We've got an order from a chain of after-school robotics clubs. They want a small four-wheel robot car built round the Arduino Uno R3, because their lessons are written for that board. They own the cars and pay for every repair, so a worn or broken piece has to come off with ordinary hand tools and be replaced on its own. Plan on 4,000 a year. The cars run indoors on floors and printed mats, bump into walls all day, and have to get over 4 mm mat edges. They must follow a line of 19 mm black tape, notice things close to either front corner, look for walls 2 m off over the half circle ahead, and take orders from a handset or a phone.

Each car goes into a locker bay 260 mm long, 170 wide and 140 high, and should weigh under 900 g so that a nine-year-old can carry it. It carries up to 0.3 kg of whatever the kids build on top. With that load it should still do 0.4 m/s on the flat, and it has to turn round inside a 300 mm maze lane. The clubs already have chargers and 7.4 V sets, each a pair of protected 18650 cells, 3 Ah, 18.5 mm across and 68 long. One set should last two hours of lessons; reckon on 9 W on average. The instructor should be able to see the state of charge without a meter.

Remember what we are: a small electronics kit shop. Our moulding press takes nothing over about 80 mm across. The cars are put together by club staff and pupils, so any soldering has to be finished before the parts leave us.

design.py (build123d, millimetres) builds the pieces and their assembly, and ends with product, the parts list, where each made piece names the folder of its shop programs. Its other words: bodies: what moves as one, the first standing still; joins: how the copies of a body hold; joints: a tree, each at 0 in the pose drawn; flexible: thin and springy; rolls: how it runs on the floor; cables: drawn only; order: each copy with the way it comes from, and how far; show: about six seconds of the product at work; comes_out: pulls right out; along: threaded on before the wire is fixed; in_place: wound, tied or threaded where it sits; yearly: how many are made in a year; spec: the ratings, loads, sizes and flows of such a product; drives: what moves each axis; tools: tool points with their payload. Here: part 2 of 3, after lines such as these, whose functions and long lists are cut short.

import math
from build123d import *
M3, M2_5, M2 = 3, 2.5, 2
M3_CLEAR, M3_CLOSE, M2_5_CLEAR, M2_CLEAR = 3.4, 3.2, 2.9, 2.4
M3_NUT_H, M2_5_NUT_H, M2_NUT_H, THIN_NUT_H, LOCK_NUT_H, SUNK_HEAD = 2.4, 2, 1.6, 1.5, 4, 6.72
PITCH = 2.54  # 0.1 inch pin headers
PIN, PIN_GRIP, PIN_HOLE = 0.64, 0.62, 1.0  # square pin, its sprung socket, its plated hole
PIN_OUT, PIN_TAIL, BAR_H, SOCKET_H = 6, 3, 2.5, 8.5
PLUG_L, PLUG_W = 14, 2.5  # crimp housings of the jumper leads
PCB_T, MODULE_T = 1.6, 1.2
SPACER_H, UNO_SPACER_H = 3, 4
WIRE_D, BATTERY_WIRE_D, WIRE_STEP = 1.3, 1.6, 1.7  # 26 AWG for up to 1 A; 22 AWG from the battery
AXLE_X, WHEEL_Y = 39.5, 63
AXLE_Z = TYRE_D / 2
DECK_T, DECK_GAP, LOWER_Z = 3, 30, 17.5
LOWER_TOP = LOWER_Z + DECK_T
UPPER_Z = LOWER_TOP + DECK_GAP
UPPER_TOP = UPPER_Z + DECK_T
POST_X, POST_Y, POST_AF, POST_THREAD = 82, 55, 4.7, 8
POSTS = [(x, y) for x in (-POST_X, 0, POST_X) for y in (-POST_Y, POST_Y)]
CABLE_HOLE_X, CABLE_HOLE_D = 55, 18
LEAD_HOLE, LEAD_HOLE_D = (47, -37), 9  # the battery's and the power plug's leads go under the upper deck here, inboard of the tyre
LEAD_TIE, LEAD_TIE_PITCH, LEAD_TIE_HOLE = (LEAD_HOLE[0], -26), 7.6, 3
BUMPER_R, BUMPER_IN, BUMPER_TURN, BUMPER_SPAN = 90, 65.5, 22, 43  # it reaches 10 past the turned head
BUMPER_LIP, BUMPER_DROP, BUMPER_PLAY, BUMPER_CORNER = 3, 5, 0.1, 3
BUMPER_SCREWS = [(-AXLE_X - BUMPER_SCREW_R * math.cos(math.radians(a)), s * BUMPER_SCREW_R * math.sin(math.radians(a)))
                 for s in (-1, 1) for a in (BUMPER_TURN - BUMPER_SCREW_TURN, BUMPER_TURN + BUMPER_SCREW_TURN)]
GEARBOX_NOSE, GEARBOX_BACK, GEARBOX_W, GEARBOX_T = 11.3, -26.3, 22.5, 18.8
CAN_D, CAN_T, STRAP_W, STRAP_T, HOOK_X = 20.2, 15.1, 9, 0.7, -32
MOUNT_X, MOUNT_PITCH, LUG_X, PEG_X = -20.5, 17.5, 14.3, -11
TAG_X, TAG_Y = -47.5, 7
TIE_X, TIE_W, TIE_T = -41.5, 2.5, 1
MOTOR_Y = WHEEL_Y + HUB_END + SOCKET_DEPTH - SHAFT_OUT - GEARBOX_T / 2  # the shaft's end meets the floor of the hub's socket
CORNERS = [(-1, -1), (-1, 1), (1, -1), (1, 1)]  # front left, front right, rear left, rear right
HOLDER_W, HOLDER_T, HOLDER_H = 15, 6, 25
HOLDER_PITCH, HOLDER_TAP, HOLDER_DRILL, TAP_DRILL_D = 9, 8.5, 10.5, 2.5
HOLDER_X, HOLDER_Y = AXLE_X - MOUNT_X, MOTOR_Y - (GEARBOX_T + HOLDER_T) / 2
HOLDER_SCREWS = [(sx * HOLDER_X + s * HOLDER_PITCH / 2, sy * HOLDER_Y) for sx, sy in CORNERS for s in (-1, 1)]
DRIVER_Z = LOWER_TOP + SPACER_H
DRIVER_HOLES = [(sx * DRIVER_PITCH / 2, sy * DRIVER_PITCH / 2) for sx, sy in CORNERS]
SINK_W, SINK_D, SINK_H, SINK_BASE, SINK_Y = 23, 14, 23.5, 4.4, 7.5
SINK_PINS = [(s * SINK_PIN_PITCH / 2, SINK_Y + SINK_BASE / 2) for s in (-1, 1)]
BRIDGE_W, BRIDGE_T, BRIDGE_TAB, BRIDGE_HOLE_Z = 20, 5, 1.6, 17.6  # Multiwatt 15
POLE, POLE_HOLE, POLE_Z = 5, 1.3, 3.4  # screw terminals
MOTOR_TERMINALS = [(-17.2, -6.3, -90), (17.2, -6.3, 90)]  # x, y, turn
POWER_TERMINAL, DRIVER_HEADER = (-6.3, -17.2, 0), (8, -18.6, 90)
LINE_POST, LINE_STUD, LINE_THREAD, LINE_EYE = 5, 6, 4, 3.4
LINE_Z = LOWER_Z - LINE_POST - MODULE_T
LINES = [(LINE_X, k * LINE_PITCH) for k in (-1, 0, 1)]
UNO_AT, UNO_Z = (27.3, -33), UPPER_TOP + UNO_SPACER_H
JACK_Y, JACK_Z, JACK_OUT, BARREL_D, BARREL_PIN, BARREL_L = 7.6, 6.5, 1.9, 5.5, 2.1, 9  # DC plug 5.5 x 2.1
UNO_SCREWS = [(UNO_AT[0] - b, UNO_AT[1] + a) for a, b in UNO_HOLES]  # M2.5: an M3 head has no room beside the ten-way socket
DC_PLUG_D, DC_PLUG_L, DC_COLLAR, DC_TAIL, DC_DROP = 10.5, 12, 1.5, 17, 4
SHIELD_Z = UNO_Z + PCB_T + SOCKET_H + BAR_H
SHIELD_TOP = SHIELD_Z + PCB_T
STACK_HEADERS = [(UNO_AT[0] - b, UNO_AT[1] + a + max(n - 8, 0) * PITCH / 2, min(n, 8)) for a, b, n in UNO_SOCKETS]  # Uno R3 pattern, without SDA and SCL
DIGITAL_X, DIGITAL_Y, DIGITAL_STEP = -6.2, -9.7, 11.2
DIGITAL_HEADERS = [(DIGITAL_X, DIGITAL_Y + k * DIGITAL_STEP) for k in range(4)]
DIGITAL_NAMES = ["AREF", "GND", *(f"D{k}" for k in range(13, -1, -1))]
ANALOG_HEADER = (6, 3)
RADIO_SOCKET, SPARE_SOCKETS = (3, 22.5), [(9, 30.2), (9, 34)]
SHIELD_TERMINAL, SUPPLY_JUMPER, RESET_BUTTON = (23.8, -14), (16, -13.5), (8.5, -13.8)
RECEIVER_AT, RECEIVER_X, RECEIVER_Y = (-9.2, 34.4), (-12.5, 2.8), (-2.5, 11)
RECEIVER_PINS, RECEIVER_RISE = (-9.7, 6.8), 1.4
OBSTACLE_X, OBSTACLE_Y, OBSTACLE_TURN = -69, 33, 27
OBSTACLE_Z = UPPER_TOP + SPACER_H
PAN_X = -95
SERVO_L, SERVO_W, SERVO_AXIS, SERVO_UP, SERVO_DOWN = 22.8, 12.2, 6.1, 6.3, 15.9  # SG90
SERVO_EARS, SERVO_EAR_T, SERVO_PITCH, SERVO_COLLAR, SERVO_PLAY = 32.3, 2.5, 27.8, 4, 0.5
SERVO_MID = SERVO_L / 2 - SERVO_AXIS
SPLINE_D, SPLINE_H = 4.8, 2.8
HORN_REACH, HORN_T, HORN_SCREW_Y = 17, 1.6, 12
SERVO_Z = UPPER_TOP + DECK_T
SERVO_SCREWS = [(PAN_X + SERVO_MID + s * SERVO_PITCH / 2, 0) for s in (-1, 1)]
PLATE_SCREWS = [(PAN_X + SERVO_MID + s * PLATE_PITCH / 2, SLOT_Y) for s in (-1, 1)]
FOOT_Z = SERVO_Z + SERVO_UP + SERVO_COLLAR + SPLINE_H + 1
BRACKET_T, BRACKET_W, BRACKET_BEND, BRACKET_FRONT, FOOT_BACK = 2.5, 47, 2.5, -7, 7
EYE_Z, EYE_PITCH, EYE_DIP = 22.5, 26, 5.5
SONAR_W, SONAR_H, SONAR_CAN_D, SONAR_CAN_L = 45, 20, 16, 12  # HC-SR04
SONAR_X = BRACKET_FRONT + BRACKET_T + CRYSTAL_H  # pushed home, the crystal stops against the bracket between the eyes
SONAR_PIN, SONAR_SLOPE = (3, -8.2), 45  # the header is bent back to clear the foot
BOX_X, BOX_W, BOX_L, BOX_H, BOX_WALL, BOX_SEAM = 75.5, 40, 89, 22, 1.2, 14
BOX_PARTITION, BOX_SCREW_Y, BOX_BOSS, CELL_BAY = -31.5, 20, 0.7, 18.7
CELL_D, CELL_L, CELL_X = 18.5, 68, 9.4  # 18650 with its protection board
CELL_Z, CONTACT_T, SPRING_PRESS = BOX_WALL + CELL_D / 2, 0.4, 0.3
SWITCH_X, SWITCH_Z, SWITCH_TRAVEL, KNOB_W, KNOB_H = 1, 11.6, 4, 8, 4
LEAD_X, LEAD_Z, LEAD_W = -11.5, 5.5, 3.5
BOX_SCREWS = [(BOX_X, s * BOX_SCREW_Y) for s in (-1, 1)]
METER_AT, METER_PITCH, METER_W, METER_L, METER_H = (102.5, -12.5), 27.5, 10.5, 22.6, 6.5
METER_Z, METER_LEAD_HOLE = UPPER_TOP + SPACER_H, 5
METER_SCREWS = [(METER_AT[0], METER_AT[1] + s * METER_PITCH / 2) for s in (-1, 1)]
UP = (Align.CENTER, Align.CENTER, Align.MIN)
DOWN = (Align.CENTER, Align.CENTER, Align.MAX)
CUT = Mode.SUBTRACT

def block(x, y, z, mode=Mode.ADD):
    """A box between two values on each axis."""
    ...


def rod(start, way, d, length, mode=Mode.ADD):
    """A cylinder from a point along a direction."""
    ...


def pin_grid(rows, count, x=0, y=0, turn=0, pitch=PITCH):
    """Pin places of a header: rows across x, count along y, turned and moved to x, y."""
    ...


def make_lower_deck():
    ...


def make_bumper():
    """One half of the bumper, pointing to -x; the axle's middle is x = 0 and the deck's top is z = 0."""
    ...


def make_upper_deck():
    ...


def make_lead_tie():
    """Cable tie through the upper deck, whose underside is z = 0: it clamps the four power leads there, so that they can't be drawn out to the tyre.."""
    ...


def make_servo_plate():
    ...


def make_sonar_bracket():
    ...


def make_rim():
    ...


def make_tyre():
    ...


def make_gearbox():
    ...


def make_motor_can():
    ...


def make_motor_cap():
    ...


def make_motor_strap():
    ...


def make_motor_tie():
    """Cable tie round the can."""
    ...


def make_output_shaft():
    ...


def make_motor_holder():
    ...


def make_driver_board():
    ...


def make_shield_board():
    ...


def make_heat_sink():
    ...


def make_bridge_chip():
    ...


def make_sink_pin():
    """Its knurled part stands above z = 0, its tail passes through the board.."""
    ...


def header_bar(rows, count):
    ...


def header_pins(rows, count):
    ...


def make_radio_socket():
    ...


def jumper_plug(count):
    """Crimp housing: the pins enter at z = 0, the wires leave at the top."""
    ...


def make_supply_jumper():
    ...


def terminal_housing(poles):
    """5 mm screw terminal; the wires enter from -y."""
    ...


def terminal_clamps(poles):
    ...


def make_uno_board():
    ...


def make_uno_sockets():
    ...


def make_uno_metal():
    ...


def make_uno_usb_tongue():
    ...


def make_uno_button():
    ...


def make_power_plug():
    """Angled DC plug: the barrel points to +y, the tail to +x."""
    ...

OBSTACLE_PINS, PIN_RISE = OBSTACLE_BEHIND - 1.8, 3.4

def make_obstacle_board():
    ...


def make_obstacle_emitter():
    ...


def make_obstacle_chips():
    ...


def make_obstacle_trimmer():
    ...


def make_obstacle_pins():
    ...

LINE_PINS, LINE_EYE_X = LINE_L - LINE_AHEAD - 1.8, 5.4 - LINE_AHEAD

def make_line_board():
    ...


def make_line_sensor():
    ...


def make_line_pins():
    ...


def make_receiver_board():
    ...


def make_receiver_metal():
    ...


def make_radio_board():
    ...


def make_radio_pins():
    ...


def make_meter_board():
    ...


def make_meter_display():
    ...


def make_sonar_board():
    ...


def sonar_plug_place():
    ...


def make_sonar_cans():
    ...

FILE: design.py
def make_sonar_mesh():
    with BuildPart() as mesh:
        for s in (-1, 1):
            rod((0.4 - SONAR_CAN_L, s * EYE_PITCH / 2, 0), (1, 0, 0), SONAR_CAN_D - 3.2, 0.4)
    return mesh.part


def make_sonar_chips():
    with BuildPart() as chips:
        for y in (-15, 0, 15):  # transmitter, controller and amplifier
            block((MODULE_T, MODULE_T + 1.5), (y - 2, y + 2), (-3, 6))
        with Locations(*[(MODULE_T + 0.3, y, z) for y in (-20, -9, -6, 6, 9, 20) for z in (-2, 1.5, 5)]):
            Box(0.6, 0.9, 1.7)  # chip resistors and capacitors
        block((MODULE_T, MODULE_T + 1.1), (-2 * PITCH, 2 * PITCH), (SONAR_PIN[1] - 0.8, SONAR_PIN[1] + 1.6))  # the header's bar
        add(make_sonar_header(), mode=CUT)
    return chips.part


def make_sonar_header():
    with BuildPart() as pins:
        for _, y in pin_grid(1, 4):
            block((MODULE_T, SONAR_PIN[0]), (y - PIN / 2, y + PIN / 2), (SONAR_PIN[1] + 0.1, SONAR_PIN[1] + 0.7))
        with Locations(sonar_plug_place()):
            with Locations(*[(0, y, -0.6) for _, y in pin_grid(1, 4)]):
                Box(PIN, PIN, PIN_OUT + 1.2, align=UP)
    return pins.part


# ---------------------------------------------------------------- servo (bought): the ears' underside is z = 0, the longer end at +x
SERVO_LEAD_Z = 4 - SERVO_DOWN


def make_servo_case():
    top = SERVO_UP + SERVO_COLLAR
    with BuildPart() as case:
        block((-SERVO_AXIS, SERVO_L - SERVO_AXIS), (-SERVO_W / 2, SERVO_W / 2), (-SERVO_DOWN, SERVO_UP))
        fillet(case.edges().filter_by(Axis.Z), 0.6)
        for z in (SERVO_UP - 2.2, 4.5 - SERVO_DOWN):  # seams of lid, middle and floor
            with BuildSketch(Plane.XY.offset(z)):
                with Locations((SERVO_MID, 0)):
                    Rectangle(SERVO_L + 1, SERVO_W + 1)
                    Rectangle(SERVO_L - 0.5, SERVO_W - 0.5, mode=CUT)
            extrude(amount=0.25, mode=CUT)
        with BuildSketch():
            with Locations((SERVO_MID, 0)):
                RectangleRounded(SERVO_EARS, SERVO_W, 1)
                with GridLocations(SERVO_PITCH, 0, 2, 1):
                    Circle(M2 / 2 + 0.1, mode=CUT)
                with GridLocations(SERVO_EARS, 0, 2, 1):
                    Rectangle(SERVO_EARS - SERVO_PITCH, 1, mode=CUT)  # each hole is slit out to its ear's end
        extrude(amount=SERVO_EAR_T)
        rod((0, 0, SERVO_UP), (0, 0, 1), SERVO_W - 0.6, SERVO_COLLAR)
        rod((6.6, 0, SERVO_UP), (0, 0, 1), 5.6, SERVO_COLLAR)
        rod((0, 0, top), (0, 0, -1), SPLINE_D + 0.1, 5, CUT)
    return case.part


def make_servo_output():
    top = SERVO_UP + SERVO_COLLAR + SPLINE_H
    with BuildPart() as output:
        rod((0, 0, top), (0, 0, -1), SPLINE_D, SPLINE_H + 4.9)
        with Locations((0, 0, top)):
            with PolarLocations(SPLINE_D / 2, 21):
                Box(0.5, 0.3, SPLINE_H - 0.4, align=DOWN, mode=CUT)
        rod((0, 0, top), (0, 0, -1), M2, 6, CUT)
    return output.part


def make_servo_horn():
    """Its top is z = 0."""
    with BuildPart() as horn:
        with BuildSketch():
            Polygon((-3.2, 0), (-2, 2 - HORN_REACH), (2, 2 - HORN_REACH), (3.2, 0), (2, HORN_REACH - 2), (-2, HORN_REACH - 2), align=None)
            with GridLocations(0, 2 * HORN_REACH - 4, 1, 2):
                Circle(2)
        extrude(amount=-HORN_T)
        Cylinder(3.6, SPLINE_H + 0.6, align=DOWN)
        rod((0, 0, -1), (0, 0, -1), SPLINE_D - 0.04, SPLINE_H, CUT)
        Cylinder(M2_CLEAR / 2, 1, align=DOWN, mode=CUT)
        with GridLocations(0, 2 * HORN_SCREW_Y, 1, 2):
            Cylinder(M2 / 2 + 0.1, HORN_T, align=DOWN, mode=CUT)
        with GridLocations(0, 2 * HORN_REACH - 4, 1, 2):
            Cylinder(0.5, HORN_T, align=DOWN, mode=CUT)
    return horn.part


# ---------------------------------------------------------------- battery box (bought)
BOX_IN_X, BOX_IN_Y = BOX_W / 2 - BOX_WALL, BOX_L / 2 - BOX_WALL
LID_TAB = ((-5, 5), (BOX_H - 2.9, BOX_H - 1.3))
CELL_ENDS = [(-CELL_X, BOX_IN_Y - 1, -1), (CELL_X, BOX_PARTITION + 1, 1)]  # x, y of the plus end, the way to the minus end


def box_skin():
    with BuildPart() as skin:
        Box(BOX_W, BOX_L, BOX_H, align=UP)
        fillet(skin.edges().filter_by(Axis.Z) + skin.edges().group_by(Axis.Z)[-1], 1)
        block((-BOX_IN_X, BOX_IN_X), (-BOX_IN_Y, BOX_IN_Y), (BOX_WALL, BOX_H - BOX_WALL), CUT)
    return skin.part


def make_battery_case():
    with BuildPart() as case:
        add(box_skin())
        block((-BOX_W, BOX_W), (-BOX_L, BOX_IN_Y), (BOX_SEAM, BOX_H), CUT)
        block(LID_TAB[0], (BOX_IN_Y, BOX_L), LID_TAB[1], CUT)
        block((-BOX_IN_X, BOX_IN_X), (BOX_PARTITION - BOX_WALL, BOX_PARTITION), (BOX_WALL, BOX_SEAM))
        for s in (-1, 1):  # guides along which the lid slides
            y = (-BOX_IN_Y + 1, BOX_PARTITION - 3)
            block((s * (BOX_IN_X - 1.8), s * BOX_IN_X), y, (BOX_SEAM - 2, BOX_SEAM))
            block((s * (BOX_IN_X - 1.8), s * (BOX_IN_X - 0.7)), y, (BOX_SEAM, BOX_SEAM + 2.2))
            block((s * (BOX_IN_X - 1.8), s * (BOX_IN_X - 0.1)), y, (BOX_SEAM + 1.1, BOX_SEAM + 2.2))
        for wall, way in ((BOX_PARTITION, 1), (BOX_IN_Y, -1)):  # guides into which the contacts are pressed
            for s in (-1, 1):
                block((s * (CELL_X + 4), s * (CELL_X + 6)), (wall, wall + way * (CONTACT_T + 0.5)), (BOX_WALL, CELL_Z + 3.5))
            block((-CELL_X + 4, CELL_X - 4), (wall, wall + way * (CONTACT_T + 0.5)), (BOX_WALL, CELL_Z + 3.5))
            block((-CELL_X - 5, CELL_X + 5), (wall, wall + way * (CONTACT_T - 0.03)), (CELL_Z - 4.5, CELL_Z + 3.5), CUT)
        slot = (SWITCH_X - KNOB_W / 2, SWITCH_X + KNOB_W / 2 + SWITCH_TRAVEL)
        block((slot[0] - 2, slot[1] + 2), (-BOX_IN_Y, 5 - BOX_IN_Y), (SWITCH_Z - 4, BOX_SEAM))  # body of the slide switch
        block(slot, (-BOX_L, 1.5 - BOX_IN_Y), (SWITCH_Z - KNOB_H / 2, SWITCH_Z + KNOB_H / 2), CUT)
        block(slot, (0.3 - BOX_IN_Y, 1.5 - BOX_IN_Y), (SWITCH_Z - KNOB_H / 2 - 1, SWITCH_Z), CUT)
        block((LEAD_X - LEAD_W / 2, LEAD_X + LEAD_W / 2), (-BOX_L, -BOX_IN_Y), (LEAD_Z - 1.8, LEAD_Z + 1.8), CUT)
        with GridLocations(0, 2 * BOX_SCREW_Y, 1, 2):
            Cylinder(4, BOX_WALL + BOX_BOSS, align=UP)
            with Locations((0, 0, BOX_WALL + BOX_BOSS)):
                CounterSinkHole(M3_CLEAR / 2, SUNK_HEAD / 2, BOX_WALL + BOX_BOSS, 90)
    return case.part


def make_battery_lid():
    with BuildPart() as lid:
        add(box_skin())
        block((-BOX_W, BOX_W), (-BOX_L, BOX_L), (0, BOX_SEAM + 0.05), CUT)
        block((-BOX_W, BOX_W), (BOX_IN_Y - 0.05, BOX_L), (0, BOX_H), CUT)
        (x0, x1), (z0, z1) = LID_TAB
        block((x0 + 0.1, x1 - 0.1), (BOX_IN_Y - 3, BOX_IN_Y - 0.05), (z1 - 0.2, BOX_H - 0.5))
        block((x0 + 0.1, x1 - 0.1), (BOX_IN_Y - 3, BOX_L / 2 - 0.2), (z0 + 0.7, z1 - 0.05))
        for s in (-1, 1):
            block((s * (BOX_IN_X - 0.6), s * BOX_IN_X), (-BOX_IN_Y, BOX_IN_Y - 0.05), (BOX_SEAM + 0.05, BOX_SEAM + 1))
            block((s * CELL_X - 0.6, s * CELL_X + 0.6), (BOX_PARTITION + 6, BOX_IN_Y - 6), (BOX_WALL + CELL_BAY, BOX_H - BOX_WALL))  # ribs that keep the cells down
        for k in range(4):  # thumb grip
            block((k * 1.3 - 5, 5 - k * 1.3), (BOX_L / 2 - 11 - 1.6 * k, BOX_L / 2 - 10.2 - 1.6 * k), (BOX_H - 0.3, BOX_H), CUT)
        rod((0, 0, BOX_H), (0, 0, -1), 3, 0.15, CUT)  # dimple of its gate
    return lid.part


def make_battery_switch():
    with BuildPart() as knob:
        x = (SWITCH_X - KNOB_W / 2, SWITCH_X + KNOB_W / 2)
        block(x, (-BOX_L / 2 - 0.5, 1.45 - BOX_IN_Y), (SWITCH_Z - KNOB_H / 2 + 0.05, SWITCH_Z + KNOB_H / 2 - 0.05))
        block(x, (0.35 - BOX_IN_Y, 1.45 - BOX_IN_Y), (SWITCH_Z - KNOB_H / 2 - 0.95, SWITCH_Z))
        with Locations(*[(u, -BOX_L / 2 - 0.5, SWITCH_Z) for u, _ in pin_grid(4, 1, SWITCH_X, pitch=1.8)]):
            Box(0.8, 1, KNOB_H, mode=CUT)
    return knob.part


def make_battery_contacts():
    """A plate and a conical spring for each cell; the far pair is one strip, which puts the cells in series."""
    with BuildPart() as contacts:
        z = (CELL_Z - 4.5, CELL_Z + 3.5)
        block((-CELL_X - 5, CELL_X + 5), (BOX_IN_Y - CONTACT_T, BOX_IN_Y), z)
        for x, plus, way in CELL_ENDS:
            block((x - 5, x + 5), (BOX_PARTITION, BOX_PARTITION + CONTACT_T), z)
            rod((x, plus, CELL_Z), (0, -way, 0), 4, 1 - CONTACT_T)
            minus, wall = plus + way * CELL_L, BOX_PARTITION if way < 0 else BOX_IN_Y
            with Locations(Plane((x, wall - way * CONTACT_T, CELL_Z), z_dir=(0, -way, 0)).location):
                length = abs(wall - minus) - CONTACT_T + SPRING_PRESS
                Cone(3.5, 2.3, length, align=UP)
                Cone(2.9, 1.7, length, align=UP, mode=CUT)
    return contacts.part


def make_cell():
    with BuildPart() as cell:
        Cylinder(CELL_D / 2, CELL_L - 1.2, align=UP)
        chamfer(cell.edges().filter_by(GeomType.CIRCLE), 0.4)
        Cylinder(3.3, CELL_L, align=UP)
    return cell.part


# ---------------------------------------------------------------- standard parts
def shank(d, length):
    with BuildPart() as pin:
        Cylinder(d / 2, length, align=DOWN)
        chamfer(pin.edges().group_by(Axis.Z)[0], 0.12 * d)
    return pin.part


def cap_screw(d, length):
    """ISO 4762."""
    head, key = {3: (5.5, 2.5), 2.5: (4.5, 2)}[d]
    with BuildPart() as screw:
        Cylinder(head / 2, d, align=UP)
        chamfer(screw.edges().group_by(Axis.Z)[-1], 0.09 * d)
        add(shank(d, length))
        with BuildSketch(Plane.XY.offset(d)):
            RegularPolygon(key / 2, 6, major_radius=False)
        extrude(amount=-0.55 * d, mode=CUT)
    return screw.part


def pan_screw(d, length):
    """ISO 7045."""
    head, high = {3: (5.6, 2.4), 2: (4, 1.6)}[d]
    with BuildPart() as screw:
        Cylinder(head / 2, high, align=UP)
        fillet(screw.edges().group_by(Axis.Z)[-1], 0.55 * high)
        add(shank(d, length))
        with Locations((0, 0, high)):
            Box(0.55 * head, 0.12 * head, high, mode=CUT)
            Box(0.12 * head, 0.55 * head, high, mode=CUT)
    return screw.part


def sunk_screw(length):
    """ISO 10642 M3; the top of its head is z = 0."""
    with BuildPart() as screw:
        Cone(M3 / 2, SUNK_HEAD / 2, (SUNK_HEAD - M3) / 2, align=DOWN)
        add(shank(M3, length))
        with BuildSketch():
            RegularPolygon(1, 6, major_radius=False)
        extrude(amount=-1.1, mode=CUT)
    return screw.part


def hexagon(af, height):
    with BuildPart() as bar:
        Cylinder(0.59 * af, height, align=UP)
        chamfer(bar.edges().filter_by(GeomType.CIRCLE), 0.08 * af)
        with BuildSketch():
            RegularPolygon(af / 2, 6, major_radius=False)
        extrude(amount=height, mode=Mode.INTERSECT)
    return bar.part


def hex_nut(d):
    """ISO 4032."""
    af, high = {3: (5.5, M3_NUT_H), 2.5: (5, M2_5_NUT_H), 2: (4, M2_NUT_H)}[d]
    with BuildPart() as nut:
        add(hexagon(af, high))
        Cylinder(d / 2, high, align=UP, mode=CUT)
    return nut.part


def make_thin_nut():
    """ISO 4035 M3."""
    with BuildPart() as nut:
        add(hexagon(5.5, THIN_NUT_H))
        Cylinder(M3 / 2, THIN_NUT_H, align=UP, mode=CUT)
    return nut.part


def make_lock_nut():
    """ISO 10511 M3, with a nylon ring."""
    with BuildPart() as nut:
        add(hexagon(5.5, M3_NUT_H))
        with Locations((0, 0, M3_NUT_H)):
            Cone(2.6, 2.2, LOCK_NUT_H - M3_NUT_H, align=UP)
        Cylinder(M3 / 2, LOCK_NUT_H, align=UP, mode=CUT)
    return nut.part


def spacer(d, height):
    with BuildPart() as sleeve:
        Cylinder(d, height, align=UP)
        Cylinder(d / 2 + 0.1, height, align=UP, mode=CUT)
    return sleeve.part


def make_standoff():
    with BuildPart() as post:
        add(hexagon(POST_AF, DECK_GAP))
        with Locations((0, 0, 0), (0, 0, DECK_GAP - POST_THREAD)):
            Cylinder(M3 / 2, POST_THREAD, align=UP, mode=CUT)
    return post.part


def make_line_post():
    with BuildPart() as post:
        add(hexagon(POST_AF, LINE_POST))
        rod((0, 0, LINE_POST), (0, 0, -1), M3, LINE_THREAD, CUT)
        add(shank(M3, LINE_STUD))
    return post.part


# ---------------------------------------------------------------- places
def at(xy, z, turn=0):
    return Location((*xy[:2], z), (0, 0, turn))


def hung(xy, z):
    """Upside down: a screw put in from below, a nut under a deck."""
    return Location((*xy, z), (180, 0, 0))


def facing_out(x, y, z, x_dir):
    """The piece's z points away from the car's centre line."""
    return Plane((x, y, z), x_dir=x_dir, z_dir=(0, math.copysign(1, y), 0)).location


def lying(x, y, z):
    """The piece's z points along +x."""
    return Location((x, y, z), (0, -90, 0)) * Rot(180, 0, 0)


WHEELS = [facing_out(sx * AXLE_X, sy * WHEEL_Y, AXLE_Z, (0, 0, 1)) for sx, sy in CORNERS]
SHAFTS = [facing_out(sx * AXLE_X, sy * MOTOR_Y, AXLE_Z, (0, 0, 1)) for sx, sy in CORNERS]
MOTORS = [facing_out(sx * AXLE_X, sy * MOTOR_Y, AXLE_Z, (-sx, 0, 0)) for sx, sy in CORNERS]
MOTOR_BOLTS = [m * Pos(MOUNT_X, s * MOUNT_PITCH / 2, GEARBOX_T / 2) for m in MOTORS for s in (-1, 1)]
DRIVER = at((0, 0), DRIVER_Z + PCB_T, -90)  # heat sink to the rear, bridge B to the left
DRIVER_TERMINALS = [DRIVER * at(t, 0, t[2]) for t in MOTOR_TERMINALS]
DRIVER_POWER = DRIVER * at(POWER_TERMINAL, 0)
DRIVER_INPUT = DRIVER * at(DRIVER_HEADER, 0, DRIVER_HEADER[2])
UNO = at(UNO_AT, UNO_Z + PCB_T, 90)
POWER_PLUG = Pos((UNO * Pos(-JACK_OUT, JACK_Y, JACK_Z)).position)
LINE_MODULES = [at(p, LINE_Z) for p in LINES]
BUMPERS = [at((-AXLE_X, 0), LOWER_TOP, -s * BUMPER_TURN) for s in (-1, 1)]
OBSTACLES = [at((OBSTACLE_X, s * OBSTACLE_Y), OBSTACLE_Z, -s * OBSTACLE_TURN) for s in (-1, 1)]
RECEIVER = at(RECEIVER_AT, SHIELD_TOP)
RADIO = at(RADIO_SOCKET, SHIELD_TOP + SOCKET_H)
SERVO, FOOT = at((PAN_X, 0), SERVO_Z), at((PAN_X, 0), FOOT_Z)
SONAR = FOOT * Pos(SONAR_X, 0, EYE_Z)
BOX, METER = at((BOX_X, 0), UPPER_TOP), at(METER_AT, METER_Z)
CELLS = [BOX * Plane((x, plus + way * CELL_L, CELL_Z), z_dir=(0, -way, 0)).location for x, plus, way in CELL_ENDS]

# Each signal's row of three on the shield: ground, 5 V, signal
DIGITAL_ROWS = dict(zip(DIGITAL_NAMES, [p for h in DIGITAL_HEADERS for p in pin_grid(1, 4, *h)]))
ROWS = {**DIGITAL_ROWS, **{f"A{k}": p for k, p in enumerate(pin_grid(1, 6, *ANALOG_HEADER))}}
THREE_WIRE, ONE_WIRE = ["A0", "A1", "A2", "A3", "A4", "D13", "D12", "D2"], ["D10", "D9", "D6", "D5", "D3"]
SHIELD_PLUGS = {n: at(ROWS[n], SHIELD_TOP + BAR_H, -90) for n in THREE_WIRE}
SIGNAL_PLUGS = {n: at((ROWS[n][0] + PITCH, ROWS[n][1]), SHIELD_TOP + BAR_H) for n in ONE_WIRE}
LINE_PLUGS = [m * lying(LINE_PINS + 1.5, 0, -PIN_RISE) for m in LINE_MODULES]
OBSTACLE_PLUGS = [m * lying(OBSTACLE_PINS + 1.5, 0, MODULE_T + PIN_RISE) for m in OBSTACLES]
RECEIVER_PLUG = RECEIVER * Pos(*RECEIVER_PINS) * Rot(0, 0, 180) * lying(1.5, 0, MODULE_T + RECEIVER_RISE)
DRIVER_PLUG = DRIVER_INPUT * at((0, 0), BAR_H, 180)  # its first way is on input 1
SONAR_PLUG = SONAR * sonar_plug_place() * Pos(0, 0, 0.6)

if __name__ == "__main__":
    rim, tyre, shaft, holder = make_rim(), make_tyre(), make_output_shaft(), make_motor_holder()
    gearbox, can, cap, strap = make_gearbox(), make_motor_can(), make_motor_cap(), make_motor_strap()
    m3x8, m3x10, m3x12, m3x30, sunk_m3x8 = cap_screw(M3, 8), cap_screw(M3, 10), cap_screw(M3, 12), pan_screw(M3, 30), sunk_screw(8)
    m2x6, m2x8, m2x12, nut, small_nut = pan_screw(M2, 6), pan_screw(M2, 8), pan_screw(M2, 12), hex_nut(M3), hex_nut(M2)
    uno_screw, uno_nut = cap_screw(M2_5, 12), hex_nut(M2_5)
    lock_nut, thin_nut, tie, sink_pin = make_lock_nut(), make_thin_nut(), make_motor_tie(), make_sink_pin()
    standoff, line_post, cell, bumper = make_standoff(), make_line_post(), make_cell(), make_bumper()
    sleeve, uno_sleeve, small_sleeve = spacer(M3, SPACER_H), spacer(M2_5, UNO_SPACER_H), spacer(M2, SPACER_H)
    line_board, line_sensor, line_pins = make_line_board(), make_line_sensor(), make_line_pins()
    ir_board, ir_emitter, ir_chips, ir_trimmer, ir_pins = make_obstacle_board(), make_obstacle_emitter(), make_obstacle_chips(), make_obstacle_trimmer(), make_obstacle_pins()
    housing2, clamps2 = terminal_housing(2), terminal_clamps(2)
    bar8, pins8, bar34, pins34 = header_bar(1, 8), header_pins(1, 8), header_bar(3, 4), header_pins(3, 4)
    plug1, plug3, plug4 = jumper_plug(1), jumper_plug(3), jumper_plug(4)
    terminals = [*DRIVER_TERMINALS, at(SHIELD_TERMINAL, SHIELD_TOP)]
    stack = [hung((x, y), SHIELD_Z) for x, y, _ in STACK_HEADERS]
    sensors = [(OBSTACLE_X, s * OBSTACLE_Y) for s in (-1, 1)]
    assembly = Compound(children=[
        at((0, 0), LOWER_Z) * make_lower_deck(),  # Lower deck-1
        *[b * bumper for b in BUMPERS],  # Bumper
        *[hung(p, LOWER_Z) * m3x12 for p in BUMPER_SCREWS],  # Bumper screw
        *[at(p, LOWER_TOP + BUMPER_LIP) * lock_nut for p in BUMPER_SCREWS],  # Bumper nut
        at((0, 0), UPPER_Z) * make_upper_deck(),  # Upper deck-1
        *[at(p, LOWER_TOP) * standoff for p in POSTS],  # Standoff
        *[place * m3x10 for place in [hung(p, LOWER_Z) for p in POSTS] + [at(p, UPPER_TOP) for p in POSTS]],  # Deck screw
        *[m * gearbox for m in MOTORS],  # Gearbox
        *[m * can for m in MOTORS],  # Motor can
        *[m * cap for m in MOTORS],  # Motor end cap
        *[m * strap for m in MOTORS],  # Motor strap
        *[m * tie for m in MOTORS],  # Motor tie
        *[s * shaft for s in SHAFTS],  # Output shaft
        *[at((sx * HOLDER_X, sy * HOLDER_Y), LOWER_TOP) * holder for sx, sy in CORNERS],  # Motor holder
        *[b * m3x30 for b in MOTOR_BOLTS],  # Motor screw
        *[b * hung((0, 0), -GEARBOX_T - HOLDER_T) * lock_nut for b in MOTOR_BOLTS],  # Motor nut
        *[hung(p, LOWER_Z) * m3x10 for p in HOLDER_SCREWS],  # Holder screw
        *[w * rim for w in WHEELS],  # Rim
        *[w * tyre for w in WHEELS],  # Tyre
        DRIVER * Pos(0, 0, -PCB_T) * make_driver_board(),  # Driver board-1
        DRIVER * make_bridge_chip(),  # Bridge chip-1
        DRIVER * Pos(0, SINK_Y) * make_heat_sink(),  # Heat sink-1
        *[DRIVER * Pos(*p) * sink_pin for p in SINK_PINS],  # Heat sink pin
        DRIVER * Pos(0, SINK_Y - BRIDGE_TAB, BRIDGE_HOLE_Z) * Rot(90, 0, 0) * pan_screw(M3, 6),  # Heat sink screw-1
        *[t * housing2 for t in terminals],  # Terminal housing
        *[t * clamps2 for t in terminals],  # Terminal clamps
        DRIVER_POWER * terminal_housing(3),  # Power terminal housing-1
        DRIVER_POWER * terminal_clamps(3),  # Power terminal clamps-1
        DRIVER_INPUT * header_bar(1, 4),  # Input header bar-1
        DRIVER_INPUT * header_pins(1, 4),  # Input header pins-1
        *[at(p, LOWER_TOP) * sleeve for p in DRIVER_HOLES],  # Driver spacer
        *[at(p, DRIVER_Z + PCB_T) * m3x12 for p in DRIVER_HOLES],  # Driver screw
        *[hung(p, LOWER_Z) * nut for p in DRIVER_HOLES],  # Driver nut
        *[m * line_board for m in LINE_MODULES],  # Line module board
        *[m * line_sensor for m in LINE_MODULES],  # Line module sensor
        *[m * line_pins for m in LINE_MODULES],  # Line module pins
        *[at(p, LOWER_Z - LINE_POST) * line_post for p in LINES],  # Line post
        *[at(p, LOWER_TOP) * thin_nut for p in LINES],  # Line packing nut
        *[at(p, LOWER_TOP + THIN_NUT_H) * m3x8 for p in LINES],  # Line screw
        *[hung(p, LINE_Z) * nut for p in LINES],  # Line nut
        UNO * make_uno_board(),  # Uno board-1
        UNO * make_uno_sockets(),  # Uno sockets and chips-1
        UNO * make_uno_metal(),  # Uno USB socket and cans-1
        UNO * make_uno_usb_tongue(),  # Uno USB tongue-1
        UNO * make_uno_button(),  # Uno reset button-1
        *[at(p, UPPER_TOP) * uno_sleeve for p in UNO_SCREWS],  # Uno spacer
        *[at(p, UNO_Z + PCB_T) * uno_screw for p in UNO_SCREWS],  # Uno screw
        *[hung(p, UPPER_Z) * uno_nut for p in UNO_SCREWS],  # Uno nut
        POWER_PLUG * make_power_plug(),  # Power plug-1
        at(LEAD_TIE, UPPER_Z) * make_lead_tie(),  # Lead tie-1
        at((0, 0), SHIELD_Z) * make_shield_board(),  # Shield board-1
        *[s * bar8 for s in stack[:3]],  # Long stack header bar
        *[s * pins8 for s in stack[:3]],  # Long stack header pins
        stack[3] * header_bar(1, 6),  # Short stack header bar-1
        stack[3] * header_pins(1, 6),  # Short stack header pins-1
        *[at(p, SHIELD_TOP) * bar34 for p in DIGITAL_HEADERS],  # Digital header bar
        *[at(p, SHIELD_TOP) * pins34 for p in DIGITAL_HEADERS],  # Digital header pins
        at(ANALOG_HEADER, SHIELD_TOP) * header_bar(3, 6),  # Analog header bar-1
        at(ANALOG_HEADER, SHIELD_TOP) * header_pins(3, 6),  # Analog header pins-1
        at(SUPPLY_JUMPER, SHIELD_TOP) * header_bar(1, 2),  # Jumper header bar-1
        at(SUPPLY_JUMPER, SHIELD_TOP) * header_pins(1, 2),  # Jumper header pins-1
        at(SUPPLY_JUMPER, SHIELD_TOP + BAR_H) * make_supply_jumper(),  # Supply jumper-1
        at(RADIO_SOCKET, SHIELD_TOP) * make_radio_socket(),  # Radio socket-1
        RADIO * make_radio_board(),  # Radio module board-1
        RADIO * make_radio_pins(),  # Radio module pins-1
        RECEIVER * make_receiver_board(),  # Receiver module board-1
        RECEIVER * make_receiver_metal(),  # Receiver module sensor-1
        at(RECEIVER_AT, SHIELD_TOP + MODULE_T) * m2x6,  # Receiver screw-1
        hung(RECEIVER_AT, SHIELD_Z) * small_nut,  # Receiver nut-1
        *[m * ir_board for m in OBSTACLES],  # Obstacle module board
        *[m * ir_emitter for m in OBSTACLES],  # Obstacle module emitter
        *[m * ir_chips for m in OBSTACLES],  # Obstacle module sensor
        *[m * ir_trimmer for m in OBSTACLES],  # Obstacle module trimmer
        *[m * ir_pins for m in OBSTACLES],  # Obstacle module pins
        *[at(p, UPPER_TOP) * sleeve for p in sensors],  # Obstacle spacer
        *[at(p, OBSTACLE_Z + MODULE_T) * m3x12 for p in sensors],  # Obstacle screw
        *[hung(p, UPPER_Z) * nut for p in sensors],  # Obstacle nut
        at((0, 0), UPPER_TOP) * make_servo_plate(),  # Servo plate-1
        *[at(p, SERVO_Z) * m3x10 for p in PLATE_SCREWS],  # Plate screw
        *[hung(p, UPPER_Z) * nut for p in PLATE_SCREWS],  # Plate nut
        SERVO * make_servo_case(),  # Servo case-1
        SERVO * make_servo_output(),  # Servo output-1
        *[at(p, SERVO_Z + SERVO_EAR_T) * m2x12 for p in SERVO_SCREWS],  # Servo screw
        *[hung(p, UPPER_Z) * small_nut for p in SERVO_SCREWS],  # Servo nut
        FOOT * make_servo_horn(),  # Servo horn-1
        FOOT * make_sonar_bracket(),  # Sonar bracket-1
        FOOT * Pos(0, 0, BRACKET_T) * m2x8,  # Spline screw-1
        *[FOOT * Pos(0, s * HORN_SCREW_Y, BRACKET_T) * m2x8 for s in (-1, 1)],  # Horn screw
        *[FOOT * hung((0, s * HORN_SCREW_Y), -HORN_T) * small_nut for s in (-1, 1)],  # Horn nut
        SONAR * make_sonar_board(),  # Sonar module board-1
        SONAR * make_sonar_cans(),  # Sonar module cans-1
        SONAR * make_sonar_mesh(),  # Sonar module mesh-1
        SONAR * make_sonar_chips(),  # Sonar module chips-1
        SONAR * make_sonar_header(),  # Sonar module pin header-1
        BOX * make_battery_case(),  # Battery case-1
        BOX * make_battery_lid(),  # Battery lid-1
        BOX * make_battery_switch(),  # Battery switch-1
        BOX * make_battery_contacts(),  # Battery contacts-1
        *[c * cell for c in CELLS],  # Cell
        *[at(p, UPPER_TOP + BOX_WALL + BOX_BOSS) * sunk_m3x8 for p in BOX_SCREWS],  # Case screw
        *[hung(p, UPPER_Z) * nut for p in BOX_SCREWS],  # Case nut
        METER * make_meter_board(),  # Voltmeter board-1
        METER * make_meter_display(),  # Voltmeter display-1
        *[at(p, UPPER_TOP) * small_sleeve for p in METER_SCREWS],  # Voltmeter spacer
        *[at(p, METER_Z + MODULE_T) * m2x12 for p in METER_SCREWS],  # Voltmeter screw
        *[hung(p, UPPER_Z) * small_nut for p in METER_SCREWS],  # Voltmeter nut
        *[p * plug3 for p in SHIELD_PLUGS.values()],  # Shield plug
        *[p * plug1 for p in SIGNAL_PLUGS.values()],  # Signal plug
        *[p * plug3 for p in LINE_PLUGS],  # Line plug
        *[p * plug3 for p in OBSTACLE_PLUGS],  # Obstacle plug
        RECEIVER_PLUG * plug3,  # Receiver plug-1
        DRIVER_PLUG * plug4,  # Driver plug-1
        SONAR_PLUG * plug4,  # Sonar plug-1
    ])

# ---------------------------------------------------------------- wiring
# Rails
#   7.4 V, 2 x 18650, 3 Ah, 4 A with all motors stalled (3.2 A of it theirs): cells > box switch > driver's power terminal > L298N; from that terminal also the power plug (Uno) and the voltmeter
#   5 V, 0.8 A, the Uno's regulator: > shield > servo (0.5 A), sonar, line and obstacle modules, receiver, radio
#   5 V, 0.04 A, the driver's 78M05: the L298N's logic
# Loads and inputs
#   left motors: bridge B, 2 A, by D5 and D9;  right motors: bridge A, 2 A, by D6 and D10;  the four-wire driver lead
#   servo: D13;  receiver: D12;  sonar: Trig D2, Echo D3;  line modules: A0 to A2;  obstacle modules: A3 and A4;  radio: D0 and D1 in its socket
#   no brakes, wheel encoders or stop button: the box's switch cuts everything
# Pins, way by way; in these leads red is 5 V and black ground
#   shield rows, line modules, receiver and servo: ground, 5 V, signal
#   the shield's spare card, range finder and I2C headers: ground, 5 V, then their signals, as the rows
#   obstacle modules, from the trimmer's side: 5 V, ground, signal, so that red and black cross in their leads
#   sonar, from the car's left (-y): ground, Echo, Trig, 5 V
# The leads inside the battery box, from its contacts through its switch, come with the box and are not drawn
COLOURS = {"black": "#18181a", "red": "#d0202a", "yellow": "#f2cf1d", "blue": "#2465c8", "white": "#ececec", "orange": "#f07a1e", "brown": "#8a4326"}
BUNDLE = [(-38, 0, 72), (-33.5, 0, 80.5), (-28, 0, 88.5), (-21.5, 0, 96)]  # its centre line, from the cable hole to the shield
WRAP_R, WRAP_TURNS = 6.3, 4


def wire(colour, points, start, end, on_head=0, plugs=(False, False), d=WIRE_D):
    """A wire through points, leaving the first along start and reaching the last along end; its first on_head points turn with the head.
    At an end with a plug it runs on through the housing to the pin."""
    points = [Vector(p) for p in points]
    ways = [Vector(start), *((b - a).normalized() + (c - b).normalized() for a, b, c in zip(points, points[1:], points[2:])), Vector(end)]
    if plugs[0]:
        points, ways = [points[0] - ways[0] * (PLUG_L - PIN_OUT), *points], [ways[0], *ways]
    if plugs[1]:
        points, ways = [*points, points[-1] + ways[-1] * (PLUG_L - PIN_OUT)], [*ways, ways[-1]]
    return {"d": d, "finish": COLOURS[colour] + " plastic",
            "through": [["head" if k < on_head else "chassis", [round(v, 2) for v in p], [round(v, 3) for v in w.normalized()]] for k, (p, w) in enumerate(zip(points, ways))]}


def spot(place, x=0, y=0, z=0):
    return (place * Pos(x, y, z)).position


def mouths(plug, count):
    """Where the wires leave a plug, and which way."""
    return [spot(plug, 0, y, PLUG_L) for _, y in pin_grid(1, count)], spot(plug, z=1) - plug.position


def in_bundle(k, across, side):
    """The place at station k of the wire that lies across (toward the bundle's front) and to the side of its centre line."""
    along = (Vector(BUNDLE[min(k + 1, len(BUNDLE) - 1)]) - Vector(BUNDLE[max(k - 1, 0)])).normalized()
    return Vector(BUNDLE[k]) + Vector(-along.Z, 0, along.X) * across + Vector(0, side, 0)


def to_shield(colour, lead_in, start, lane, end, on_head=0):
    """A signal wire: its own way to the bundle, its lane in it, and an arch down into its plug."""
    across, side = (WIRE_STEP * v for v in lane)
    run = [in_bundle(k, across, side) for k in range(len(BUNDLE))]
    if end.X > 0:
        rise = (end.X - ANALOG_HEADER[0]) * 1.3 + end.Y * 0.25
        arch = [(-11, (side + end.Y) / 2, 105 + rise + across / 2), (1.5, end.Y, 108.5 + rise), (end.X + 3.5, end.Y, 100 + rise / 2)]
    else:
        rise = end.X - DIGITAL_X
        arch = [(end.X - 5, side * 0.25 + end.Y * 0.75, 101 + rise + across / 2)]
    return wire(colour, [*lead_in, *run, *arch, end], start, (0, 0, -1), on_head, (True, True))


def signal_wires():
    wires, trio = [], ("black", "red", "yellow")
    ground, supply, signal = range(3)
    shield = {n: mouths(p, 3)[0] for n, p in SHIELD_PLUGS.items()} | {n: mouths(p, 1)[0][0] for n, p in SIGNAL_PLUGS.items()}
    for k, plug in enumerate(LINE_PLUGS):  # up through both decks
        ends, way = mouths(plug, 3)
        for i, p in enumerate(ends):
            x, y = -CABLE_HOLE_X + (i - 1) * WIRE_STEP, (k - 1) * 3 + (1 - i) * (k - 1) * 0.3
            under = [(x - 2, p.Y * 0.82, 7.5), (x + 2, p.Y * 0.4, 10)] if k != 1 else [(x - 3.5, p.Y, 10)]
            lead = [p, *under, (x, y, LOWER_TOP), (x - 2.5, y, 36), (x - 1, y, UPPER_Z), (x + 8, y, 63 - i)]
            wires.append(to_shield(trio[i], lead, way, (1 - i, k - 1), shield[f"A{k}"][i]))
    for k, plug in enumerate(OBSTACLE_PLUGS):
        ends, way = mouths(plug, 3)
        for p, i in zip(ends, (supply, ground, signal)):
            s = 2 * k - 1
            lead = [p, (-41 + s * (1 - i) * 1.5, s * (11.5 + s * (1 - i)), (62.5, 65, 64)[i])]
            wires.append(to_shield(trio[i], lead, way, (1 - i, 2 * s), shield[f"A{3 + k}"][i]))
    ends, way = mouths(DRIVER_PLUG, 4)
    for i, (p, name, colour) in enumerate(zip(ends, ("D6", "D10", "D5", "D9"), ("blue", "red", "yellow", "orange"))):
        y = (1.5 - i) * WIRE_STEP
        lead = [p, (p.X - 7, p.Y + 1, 48), (-41, y - 2, 43), (-50.5, y, 47.5), (-50, y, UPPER_TOP + 1), (-43, y, 62.5)]
        wires.append(to_shield(colour, lead, way, (-2, 1.5 - i), shield[name]))
    ends, way = mouths(SONAR_PLUG, 4)
    for i, (p, end, colour) in enumerate(zip(ends, (shield["D2"][ground], shield["D3"], shield["D2"][signal], shield["D2"][supply]), ("black", "yellow", "blue", "red"))):
        d = (i - 1.5) * WIRE_D
        lead = [p, (-72 - d, 6 + d, 61), (-63 - d / 2, 15 + d, 56.5), (-53 + d, 14 + d / 2, 61), (-49 + d / 2, 4 + d, 69)]  # a loop of slack for the whole sweep
        wires.append(to_shield(colour, lead, way, (2, i - 1.5), end, on_head=2))
    ends, way = mouths(RECEIVER_PLUG, 3)
    for i, (p, colour) in enumerate(zip(ends, ("black", "red", "white"))):
        d = (1 - i) * 1.5
        lead = [p, (-42.5 + d, 33 - d, 70.5), (-42 + d, 22, 66.5), (-42 + d, 11, 67)]
        wires.append(to_shield(colour, lead, way, (1 - i, 3), shield["D12"][i]))
    for i, colour in enumerate(("brown", "red", "orange")):  # the servo's long lead is wound round the bundle
        y, steps = (i - 1) * WIRE_D, 4 * WRAP_TURNS
        coil = []
        for k in range(steps):
            t, a = 0.45 + (k / 4 + (i - 1) / 3) * 1.9 / WRAP_TURNS, math.radians(90 * k)
            n, f = int(t), t % 1
            across, side = -WRAP_R * math.sin(a), -WRAP_R * math.cos(a)
            coil.append(in_bundle(n, across, side) * (1 - f) + in_bundle(n + 1, across, side) * f)
        start = spot(SERVO, SERVO_L - SERVO_AXIS, y, SERVO_LEAD_Z)
        end = shield["D13"][i]
        lead = [start, (-68, y, 44), (-61, y - 2, UPPER_Z + 1), (-53, y - 4, 62), (-44, -6.5, 71 + y)]
        wires.append(wire(colour, [*lead, *coil, (-23, -7.5, 97 + y), (end.X - 4, end.Y, 97.5 + y), end], (1, 0, 0), (0, 0, -1), plugs=(False, True)))
    return wires


def power_wires():
    wires = []
    for i, colour in enumerate(("red", "black")):
        d, pole = (0.5 - i) * BATTERY_WIRE_D, spot(DRIVER_POWER, (i - 1) * POLE, -1, POLE_Z)

        def forward(k):
            """Well clear of the heat sink and round into the power terminal, in lane k; the length lets the upper deck be set aside."""
            y, up, end = SINK_W / 2 + 9 + 1.3 * d, k * WIRE_STEP, pole + Vector(0, 0.7 * k, -0.75 if k else 0.8)
            return [(26, y, 43 + up), (-8, y, 43 + up), (-26, end.Y + 3, 44 + up), (-33.5 - up, end.Y + 0.5, 37), (-26.5, end.Y, end.Z + 0.5), end]

        def under_tie(x, d):
            """Down through the lead hole and along the deck's underside, through the tie."""
            return [(x, LEAD_HOLE[1] - 0.5, UPPER_Z + 1.4), (x, LEAD_HOLE[1] + 5, UPPER_Z - d / 2 - 0.3), (x, LEAD_TIE[1], UPPER_Z - d / 2), (x, LEAD_TIE[1] + 5, UPPER_Z - d / 2 - 0.2)]

        out = spot(BOX, LEAD_X, -BOX_L / 2 + BOX_WALL / 2, LEAD_Z + d)  # the pair turns along the box's wall at once, and stays 2 mm inboard of the tyre
        lead = [out, (58.5, -46.8, 60.3 + d), (53, -45.8 - d / 2, 59.3 + d), (48.6 - d, -41.8, 56.8 + d / 2), *under_tie(LEAD_TIE[0] + 1.5 - d, BATTERY_WIRE_D), (46 - d, 5, 45), (38, 17 + d, 43)]
        wires.append(wire(colour, lead + forward(0), (-0.7, -0.7, 0.15), (1, 0, 0), d=BATTERY_WIRE_D))
        tail = spot(POWER_PLUG, DC_TAIL, 4.2 - DC_PLUG_L, d - DC_DROP)
        lead = [tail, (42.5 + d, -42, 59 + d), *under_tie(LEAD_TIE[0] - 1.5 + 0.85 * d, WIRE_D), (43 + d, 4, 47), (36, 16 + d, 45)]
        wires.append(wire(colour, lead + forward(1), (1, 0, 0), (1, 0, 0)))
        pad = spot(METER, 0, (0.5 - i) * PITCH)
        lead = [pad, (pad.X, pad.Y, UPPER_Z), (pad.X - 8, pad.Y + 2, 42), (56, 6 + d, 41), (40, 18 + d, 41)]
        wires.append(wire(colour, lead + forward(-1), (0, 0, -1), (1, 0, 0)))
    for motor, (sx, sy) in zip(MOTORS, CORNERS):  # under the tie, between the nuts and over the inner end of the shaft to the terminal of that side
        terminal = DRIVER_TERMINALS[sy < 0]
        for i, colour in enumerate(("red", "black")):
            s, flat = 1 - 2 * i, -(CAN_T + WIRE_D) / 2 - 0.1
            tag, tied = spot(motor, TAG_X + 1, s * TAG_Y, flat), spot(motor, TIE_X, s * 5.8, flat)
            pole = spot(terminal, s * POLE / 2, -1, POLE_Z + sx * 0.7)
            high = AXLE_Z + math.copysign(0.9, tag.Z - AXLE_Z)
            lead = [tag, tied, spot(motor, TIE_X + 6, s * 4.5, flat - 4), (sx * 66, sy * 17.5, high), (sx * 54, sy * 17, high + 1.5), (sx * 40, sy * 21, high + 6), (sx * 24, sy * 27, high + 4)]
            wires.append(wire(colour, [*lead, (pole.X + sx * 6, sy * 29, pole.Z + 2), pole], (-sx, 0, 0), (0, -sy, 0)))
    return wires


# ---------------------------------------------------------------- product
def copies(name, count, first=1):
    return [f"{name}-{k}" for k in range(first, first + count)]


def unit(bought, parts):
    """The parts of one bought unit: name: (material, finish, grams)."""
    return {name: {"bought": bought, "material": material, "finish": finish, "grams": grams} for name, (material, finish, grams) in parts.items()}


def header(name, rows, count):
    return unit(f"pin header {rows}x{count}, 2.54 mm pitch, straight, 3 A",
                {f"{name} bar": ("pbt", "black plastic", round(0.02 * rows * count, 2)), f"{name} pins": ("brass", "tin", round(0.04 * rows * count, 2))})


def thread(d, pitch, start, end, male=False):
    return {"male": male, "d": d, "pitch": pitch, "from": start, "to": end}


def put(names, way=(0, 0, 1), travel=30):
    return {"put": names if isinstance(names, list) else [names], "from": [round(v, 3) for v in way], "travel": travel}


def bolted(name, count):
    """Screws from above, nuts from below."""
    return [put(copies(f"{name} screw", count)), put(copies(f"{name} nut", count), BELOW)]


def parts(names, k=1):
    return [f"{n}-{k}" for n in names]


def plug_way(plug):
    return mouths(plug, 1)[1]


BELOW = (0, 0, -1)
BLUE_BOARD, BLACK, TIN = "#0f62a0 plastic", "black plastic", "tin"
SIDES = ["front left", "front right", "rear left", "rear right"]
GEARMOTOR = unit("yellow hobby gearmotor, TT type with strap, gearbox 48 to 1, brushed DC motor 3-9 V 0.6 A, 200 rpm at 6 V, double shaft", {
    "Gearbox": ("abs", "#e8c020 plastic", 11), "Motor can": ("zinc steel", "zinc steel", 15), "Motor end cap": ("nylon", "#2a2a2c plastic", 2),
    "Motor strap": ("pc", "clear", 0.4), "Output shaft": ("nylon", "white plastic", 1)})
GEARMOTOR["Motor strap"]["flexible"] = True
SERVO_UNIT = unit("hobby servo SG90 micro 9 g with potentiometer, plastic gears, 4.8-6 V, 0.12 N m", {
    "Servo case": ("pc", "#2545c8 plastic", 8.3), "Servo output": ("nylon", "white plastic", 0.7)})
SERVO_TOP = SERVO_UP + SERVO_COLLAR + SPLINE_H
SERVO_UNIT["Servo output"]["threads"] = [thread(M2, 0.4, [0, 0, SERVO_TOP], [0, 0, SERVO_TOP - 6])]  # a plain bore, in which a tapping screw forms its thread
UNO_UNIT = unit("Arduino Uno R3 controller board, ATmega328P, 7-12 V", {
    "Uno board": ("FR4", "#0d4f80 plastic", 11), "Uno sockets and chips": ("pbt", BLACK, 9), "Uno USB socket and cans": ("steel", "nickel", 4),
    "Uno USB tongue": ("pbt", "white plastic", 1.1), "Uno reset button": ("nylon", "#e0483c plastic", 0.04)})
LINE_UNIT = unit("line sensor module TCRT5000, 35 x 10, 5 V 15 mA", {
    "Line module board": ("FR4", "#1c1e20 plastic", 0.8), "Line module sensor": ("pc", BLACK, 0.7), "Line module pins": ("brass", TIN, 0.12)})
OBSTACLE_UNIT = unit("infrared obstacle sensor module, LM393, 5 V 20 mA", {
    "Obstacle module board": ("FR4", BLUE_BOARD, 1), "Obstacle module emitter": ("epoxy", "clear", 0.3), "Obstacle module sensor": ("epoxy", BLACK, 0.5),
    "Obstacle module trimmer": ("pbt", "#2488dc plastic", 0.5), "Obstacle module pins": ("brass", TIN, 0.3)})
SONAR_UNIT = unit("ultrasonic sensor module HC-SR04, 40 kHz, 5 V 15 mA", {
    "Sonar module board": ("FR4", "#2a7cab plastic", 2.4), "Sonar module cans": ("aluminium", "aluminium", 5.4), "Sonar module mesh": ("pa6", "#3a3a3c plastic", 0.1),
    "Sonar module chips": ("epoxy", BLACK, 0.3), "Sonar module pin header": ("brass", TIN, 0.12)})
RADIO_UNIT = unit("Bluetooth 4.2 LE serial module, 5 V 10 mA", {"Radio module board": ("FR4", "#1b8296 plastic", 2.6), "Radio module pins": ("brass", BLACK, 0.4)})
RECEIVER_UNIT = unit("infrared remote receiver module VS1838B, 5 V 1 mA", {"Receiver module board": ("FR4", "#1c1e20 plastic", 0.7), "Receiver module sensor": ("steel", TIN, 0.8)})
METER_UNIT = unit("LED voltmeter module 0.28 inch, 2.5-30 V, two wires", {"Voltmeter board": ("FR4", "#1d7a45 plastic", 1), "Voltmeter display": ("epoxy", "#dcdcd6 plastic", 2.2)})
BOX_UNIT = unit("battery holder with lid and switch 2 x 18650, 89 x 40 x 22, 7.4 V", {
    "Battery case": ("abs", BLACK, 15), "Battery lid": ("abs", BLACK, 7), "Battery switch": ("abs", BLACK, 0.2), "Battery contacts": ("spring steel", "nickel", 2.5)})
BOX_UNIT["Battery contacts"]["flexible"] = True
TERMINAL2 = unit("terminal block KF301, 2 poles, 5 mm pitch, 300 V 10 A", {"Terminal housing": ("pa66", "#1e7fd8 plastic", 0.5), "Terminal clamps": ("brass", TIN, 1.2)})
TERMINAL3 = unit("terminal block KF301, 3 poles, 5 mm pitch, 300 V 10 A", {"Power terminal housing": ("pa66", "#1e7fd8 plastic", 0.8), "Power terminal clamps": ("brass", TIN, 1.8)})
HEADERS = {"Input header": (1, 4), "Long stack header": (1, 8), "Short stack header": (1, 6), "Digital header": (3, 4), "Analog header": (3, 6), "Jumper header": (1, 2)}
PLUGS = {"Shield plug": 3, "Signal plug": 1, "Line plug": 3, "Obstacle plug": 3, "Receiver plug": 3, "Driver plug": 4, "Sonar plug": 4}
FASTENERS = {
    "ISO4762 M3x8": ["Line screw"],  # on a thin nut: an M3 x 10 on a full nut would bottom in its post
    "ISO4762 M3x10": ["Deck screw", "Holder screw", "Plate screw"], "ISO4762 M3x12": ["Driver screw", "Obstacle screw", "Bumper screw"], "ISO4762 M2.5x12": ["Uno screw"],
    "ISO7045 M3x6": ["Heat sink screw"], "ISO10642 M3x8": ["Case screw"], "ISO7045 M3x30": ["Motor screw"],
    "ISO7045 M2x8": ["Horn screw", "Spline screw"],  # the spline takes the servo's own 2 mm tapping screw
    "ISO7045 M2x12": ["Servo screw", "Voltmeter screw"], "ISO7045 M2x6": ["Receiver screw"],
    "ISO10511 M3": ["Motor nut", "Bumper nut"], "ISO4035 M3": ["Line packing nut"],  # the motor nuts shake, and clamp through plastic: they lock
    "ISO4032 M3": ["Driver nut", "Line nut", "Obstacle nut", "Plate nut", "Case nut"], "ISO4032 M2.5": ["Uno nut"],
    "ISO4032 M2": ["Servo nut", "Voltmeter nut", "Receiver nut", "Horn nut"]}
SPACERS = {"Driver spacer": (M3, SPACER_H), "Obstacle spacer": (M3, SPACER_H), "Uno spacer": (M2_5, UNO_SPACER_H), "Voltmeter spacer": (M2, SPACER_H)}
SHIELD_TOP_PARTS = [*(parts(["Digital header bar", "Digital header pins"], k) for k in range(1, 5)), parts(["Analog header bar", "Analog header pins"]),
                    parts(["Jumper header bar", "Jumper header pins"]), parts(TERMINAL2, 3), ["Radio socket-1"]]
SHIELD_STACK = [*(parts(["Long stack header bar", "Long stack header pins"], k) for k in range(1, 4)), parts(["Short stack header bar", "Short stack header pins"])]
DRIVER_PARTS = [parts(TERMINAL2, 1), parts(TERMINAL2, 2), parts(TERMINAL3), parts(["Input header bar", "Input header pins"])]


def header_under(name):
    return "Analog header pins-1" if name[0] == "A" else f"Digital header pins-{DIGITAL_NAMES.index(name) // 4 + 1}"


def motor_steps(k, sy):
    """The wheel is pushed on while the drive is still in the hand, with the shaft's other end backed: no press force reaches gearbox, holder or deck."""
    out, inward = (0, sy, 0), (0, -sy, 0)
    return [{"group": f"drive {k}", "steps": [{"put": parts(GEARMOTOR, k)}, put(f"Motor holder-{k}", inward), put(copies("Motor screw", 2, 2 * k - 1), out, 35),
                                              put(copies("Motor nut", 2, 2 * k - 1), inward, 10), {"put": [f"Motor tie-{k}"], "in_place": "tied"},
                                              {"group": f"wheel {k}", "steps": [{"put": [f"Rim-{k}"]}, put(f"Tyre-{k}", inward)]}, put(f"@wheel {k}", out)]},
            put(f"@drive {k}", travel=60), put(copies("Holder screw", 2, 2 * k - 1), BELOW)]


product = {
    "name": "Four-wheel Arduino robot car",
    "yearly": 4000,
    "pieces": {
        "Lower deck": {"folder": "lower_deck", "material": "acrylic", "finish": "#101012 plastic"},
        "Upper deck": {"folder": "upper_deck", "material": "acrylic", "finish": "#101012 plastic"},
        "Servo plate": {"folder": "servo_plate", "material": "acrylic", "finish": "clear"},
        "Sonar bracket": {"folder": "sonar_bracket", "material": "acrylic", "finish": "clear"},
        "Rim": {"folder": "rim", "material": "ABS", "finish": "#f0c81e plastic"},
        "Tyre": {"folder": "tyre", "material": "rubber NR", "finish": "black rubber"},
        "Bumper": {"folder": "bumper", "material": "rubber NR", "finish": "black rubber"},
        "Motor holder": {"folder": "motor_holder", "material": "aluminium 6061-T6", "finish": "aluminium",
                         "threads": [thread(M3, 0.5, [s * HOLDER_PITCH / 2, 0, 0], [s * HOLDER_PITCH / 2, 0, HOLDER_TAP]) for s in (-1, 1)]},
        "Heat sink": {"folder": "heat_sink", "material": "aluminium 6063-T6", "finish": "black anodised aluminium",
                      "threads": [thread(M3, 0.5, [0, 0, BRIDGE_HOLE_Z], [0, SINK_BASE, BRIDGE_HOLE_Z])]},
        "Driver board": {"folder": "driver_board", "material": "FR4", "finish": "#b3202a plastic"},
        "Shield board": {"folder": "shield_board", "material": "FR4", "finish": BLUE_BOARD},
        **GEARMOTOR, **SERVO_UNIT, **UNO_UNIT, **LINE_UNIT, **OBSTACLE_UNIT, **SONAR_UNIT, **RADIO_UNIT, **RECEIVER_UNIT, **METER_UNIT, **BOX_UNIT, **TERMINAL2, **TERMINAL3,
        **{k: v for name, size in HEADERS.items() for k, v in header(name, *size).items()},
        **{name: {"bought": f"Dupont connector, {n}-pin socket with crimp contacts, 2.54 mm pitch, 3 A", "material": "pbt", "finish": BLACK, "grams": round(0.15 * n, 2)} for name, n in PLUGS.items()},
        **{name: {"bought": size, "finish": "stainless steel"} for size, names in FASTENERS.items() for name in names},
        **{name: {"bought": f"round spacer M{d} x {h}, bore {d + 0.2:g}, outside {2 * d:g}, nylon", "material": "pa6", "finish": BLACK, "grams": 0.07} for name, (d, h) in SPACERS.items()},
        "Heat sink pin": {"bought": "heat sink solder pin 2 x 8, knurled, tinned brass", "material": "brass", "finish": TIN, "grams": 0.2},
        **{name: {"bought": "nylon cable tie, 2.5 wide, 80 N, cut off flush", "material": "pa66", "finish": finish, "grams": 0.25, "flexible": True}
           for name, finish in (("Motor tie", "clear"), ("Lead tie", BLACK))},
        "Servo horn": {"bought": "double-arm horn for micro servo, 21-tooth spline, with M2 holes", "material": "nylon", "finish": "white plastic", "grams": 0.4},  # sold with 1 mm holes, of which two are drilled out
        "Bridge chip": {"bought": "L298N dual H-bridge, Multiwatt 15, 2 A a channel", "material": "copper and epoxy", "finish": BLACK, "grams": 5},
        "Radio socket": {"bought": "pin header, female 1x4, 2.54 mm pitch, 8.5 mm high", "material": "pbt", "finish": BLACK, "grams": 0.3},
        "Supply jumper": {"bought": "shorting jumper 2.54 mm", "material": "pbt", "finish": BLACK, "grams": 0.1},
        "Power plug": {"bought": "DC barrel plug 5.5 x 2.1, angled, 2 A", "material": "pvc", "finish": BLACK, "grams": 4},
        "Cell": {"bought": "lithium-ion cell 18650, 3.7 V 3 Ah, with protection circuit", "material": "steel", "finish": "#2a58b8 plastic", "grams": 46},
        "Standoff": {"bought": "hexagon standoff M3 x 30, female-female, 4.7 across flats, brass", "material": "brass", "finish": "brass", "grams": 4,
                     "threads": [thread(M3, 0.5, [0, 0, 0], [0, 0, POST_THREAD]), thread(M3, 0.5, [0, 0, DECK_GAP], [0, 0, DECK_GAP - POST_THREAD])]},
        "Line post": {"bought": "male-female hexagon standoff M3 x 5 + 6, 4.7 across flats, brass", "material": "brass", "finish": "brass", "grams": 0.9,
                      "threads": [thread(M3, 0.5, [0, 0, -0.75], [0, 0, -LINE_STUD], True), thread(M3, 0.5, [0, 0, LINE_POST], [0, 0, LINE_POST - LINE_THREAD])]},
    },
    "bodies": {
        "chassis": [],
        **{f"{side} wheel": parts(["Output shaft", "Rim", "Tyre"], k) for k, side in enumerate(SIDES, 1)},
        "head": ["Servo output-1", "Servo horn-1", "Sonar bracket-1", "Spline screw-1", *copies("Horn screw", 2), *copies("Horn nut", 2), *parts(SONAR_UNIT), "Sonar plug-1"],
        "lid": ["Battery lid-1"],
        "switch": ["Battery switch-1"],
    },
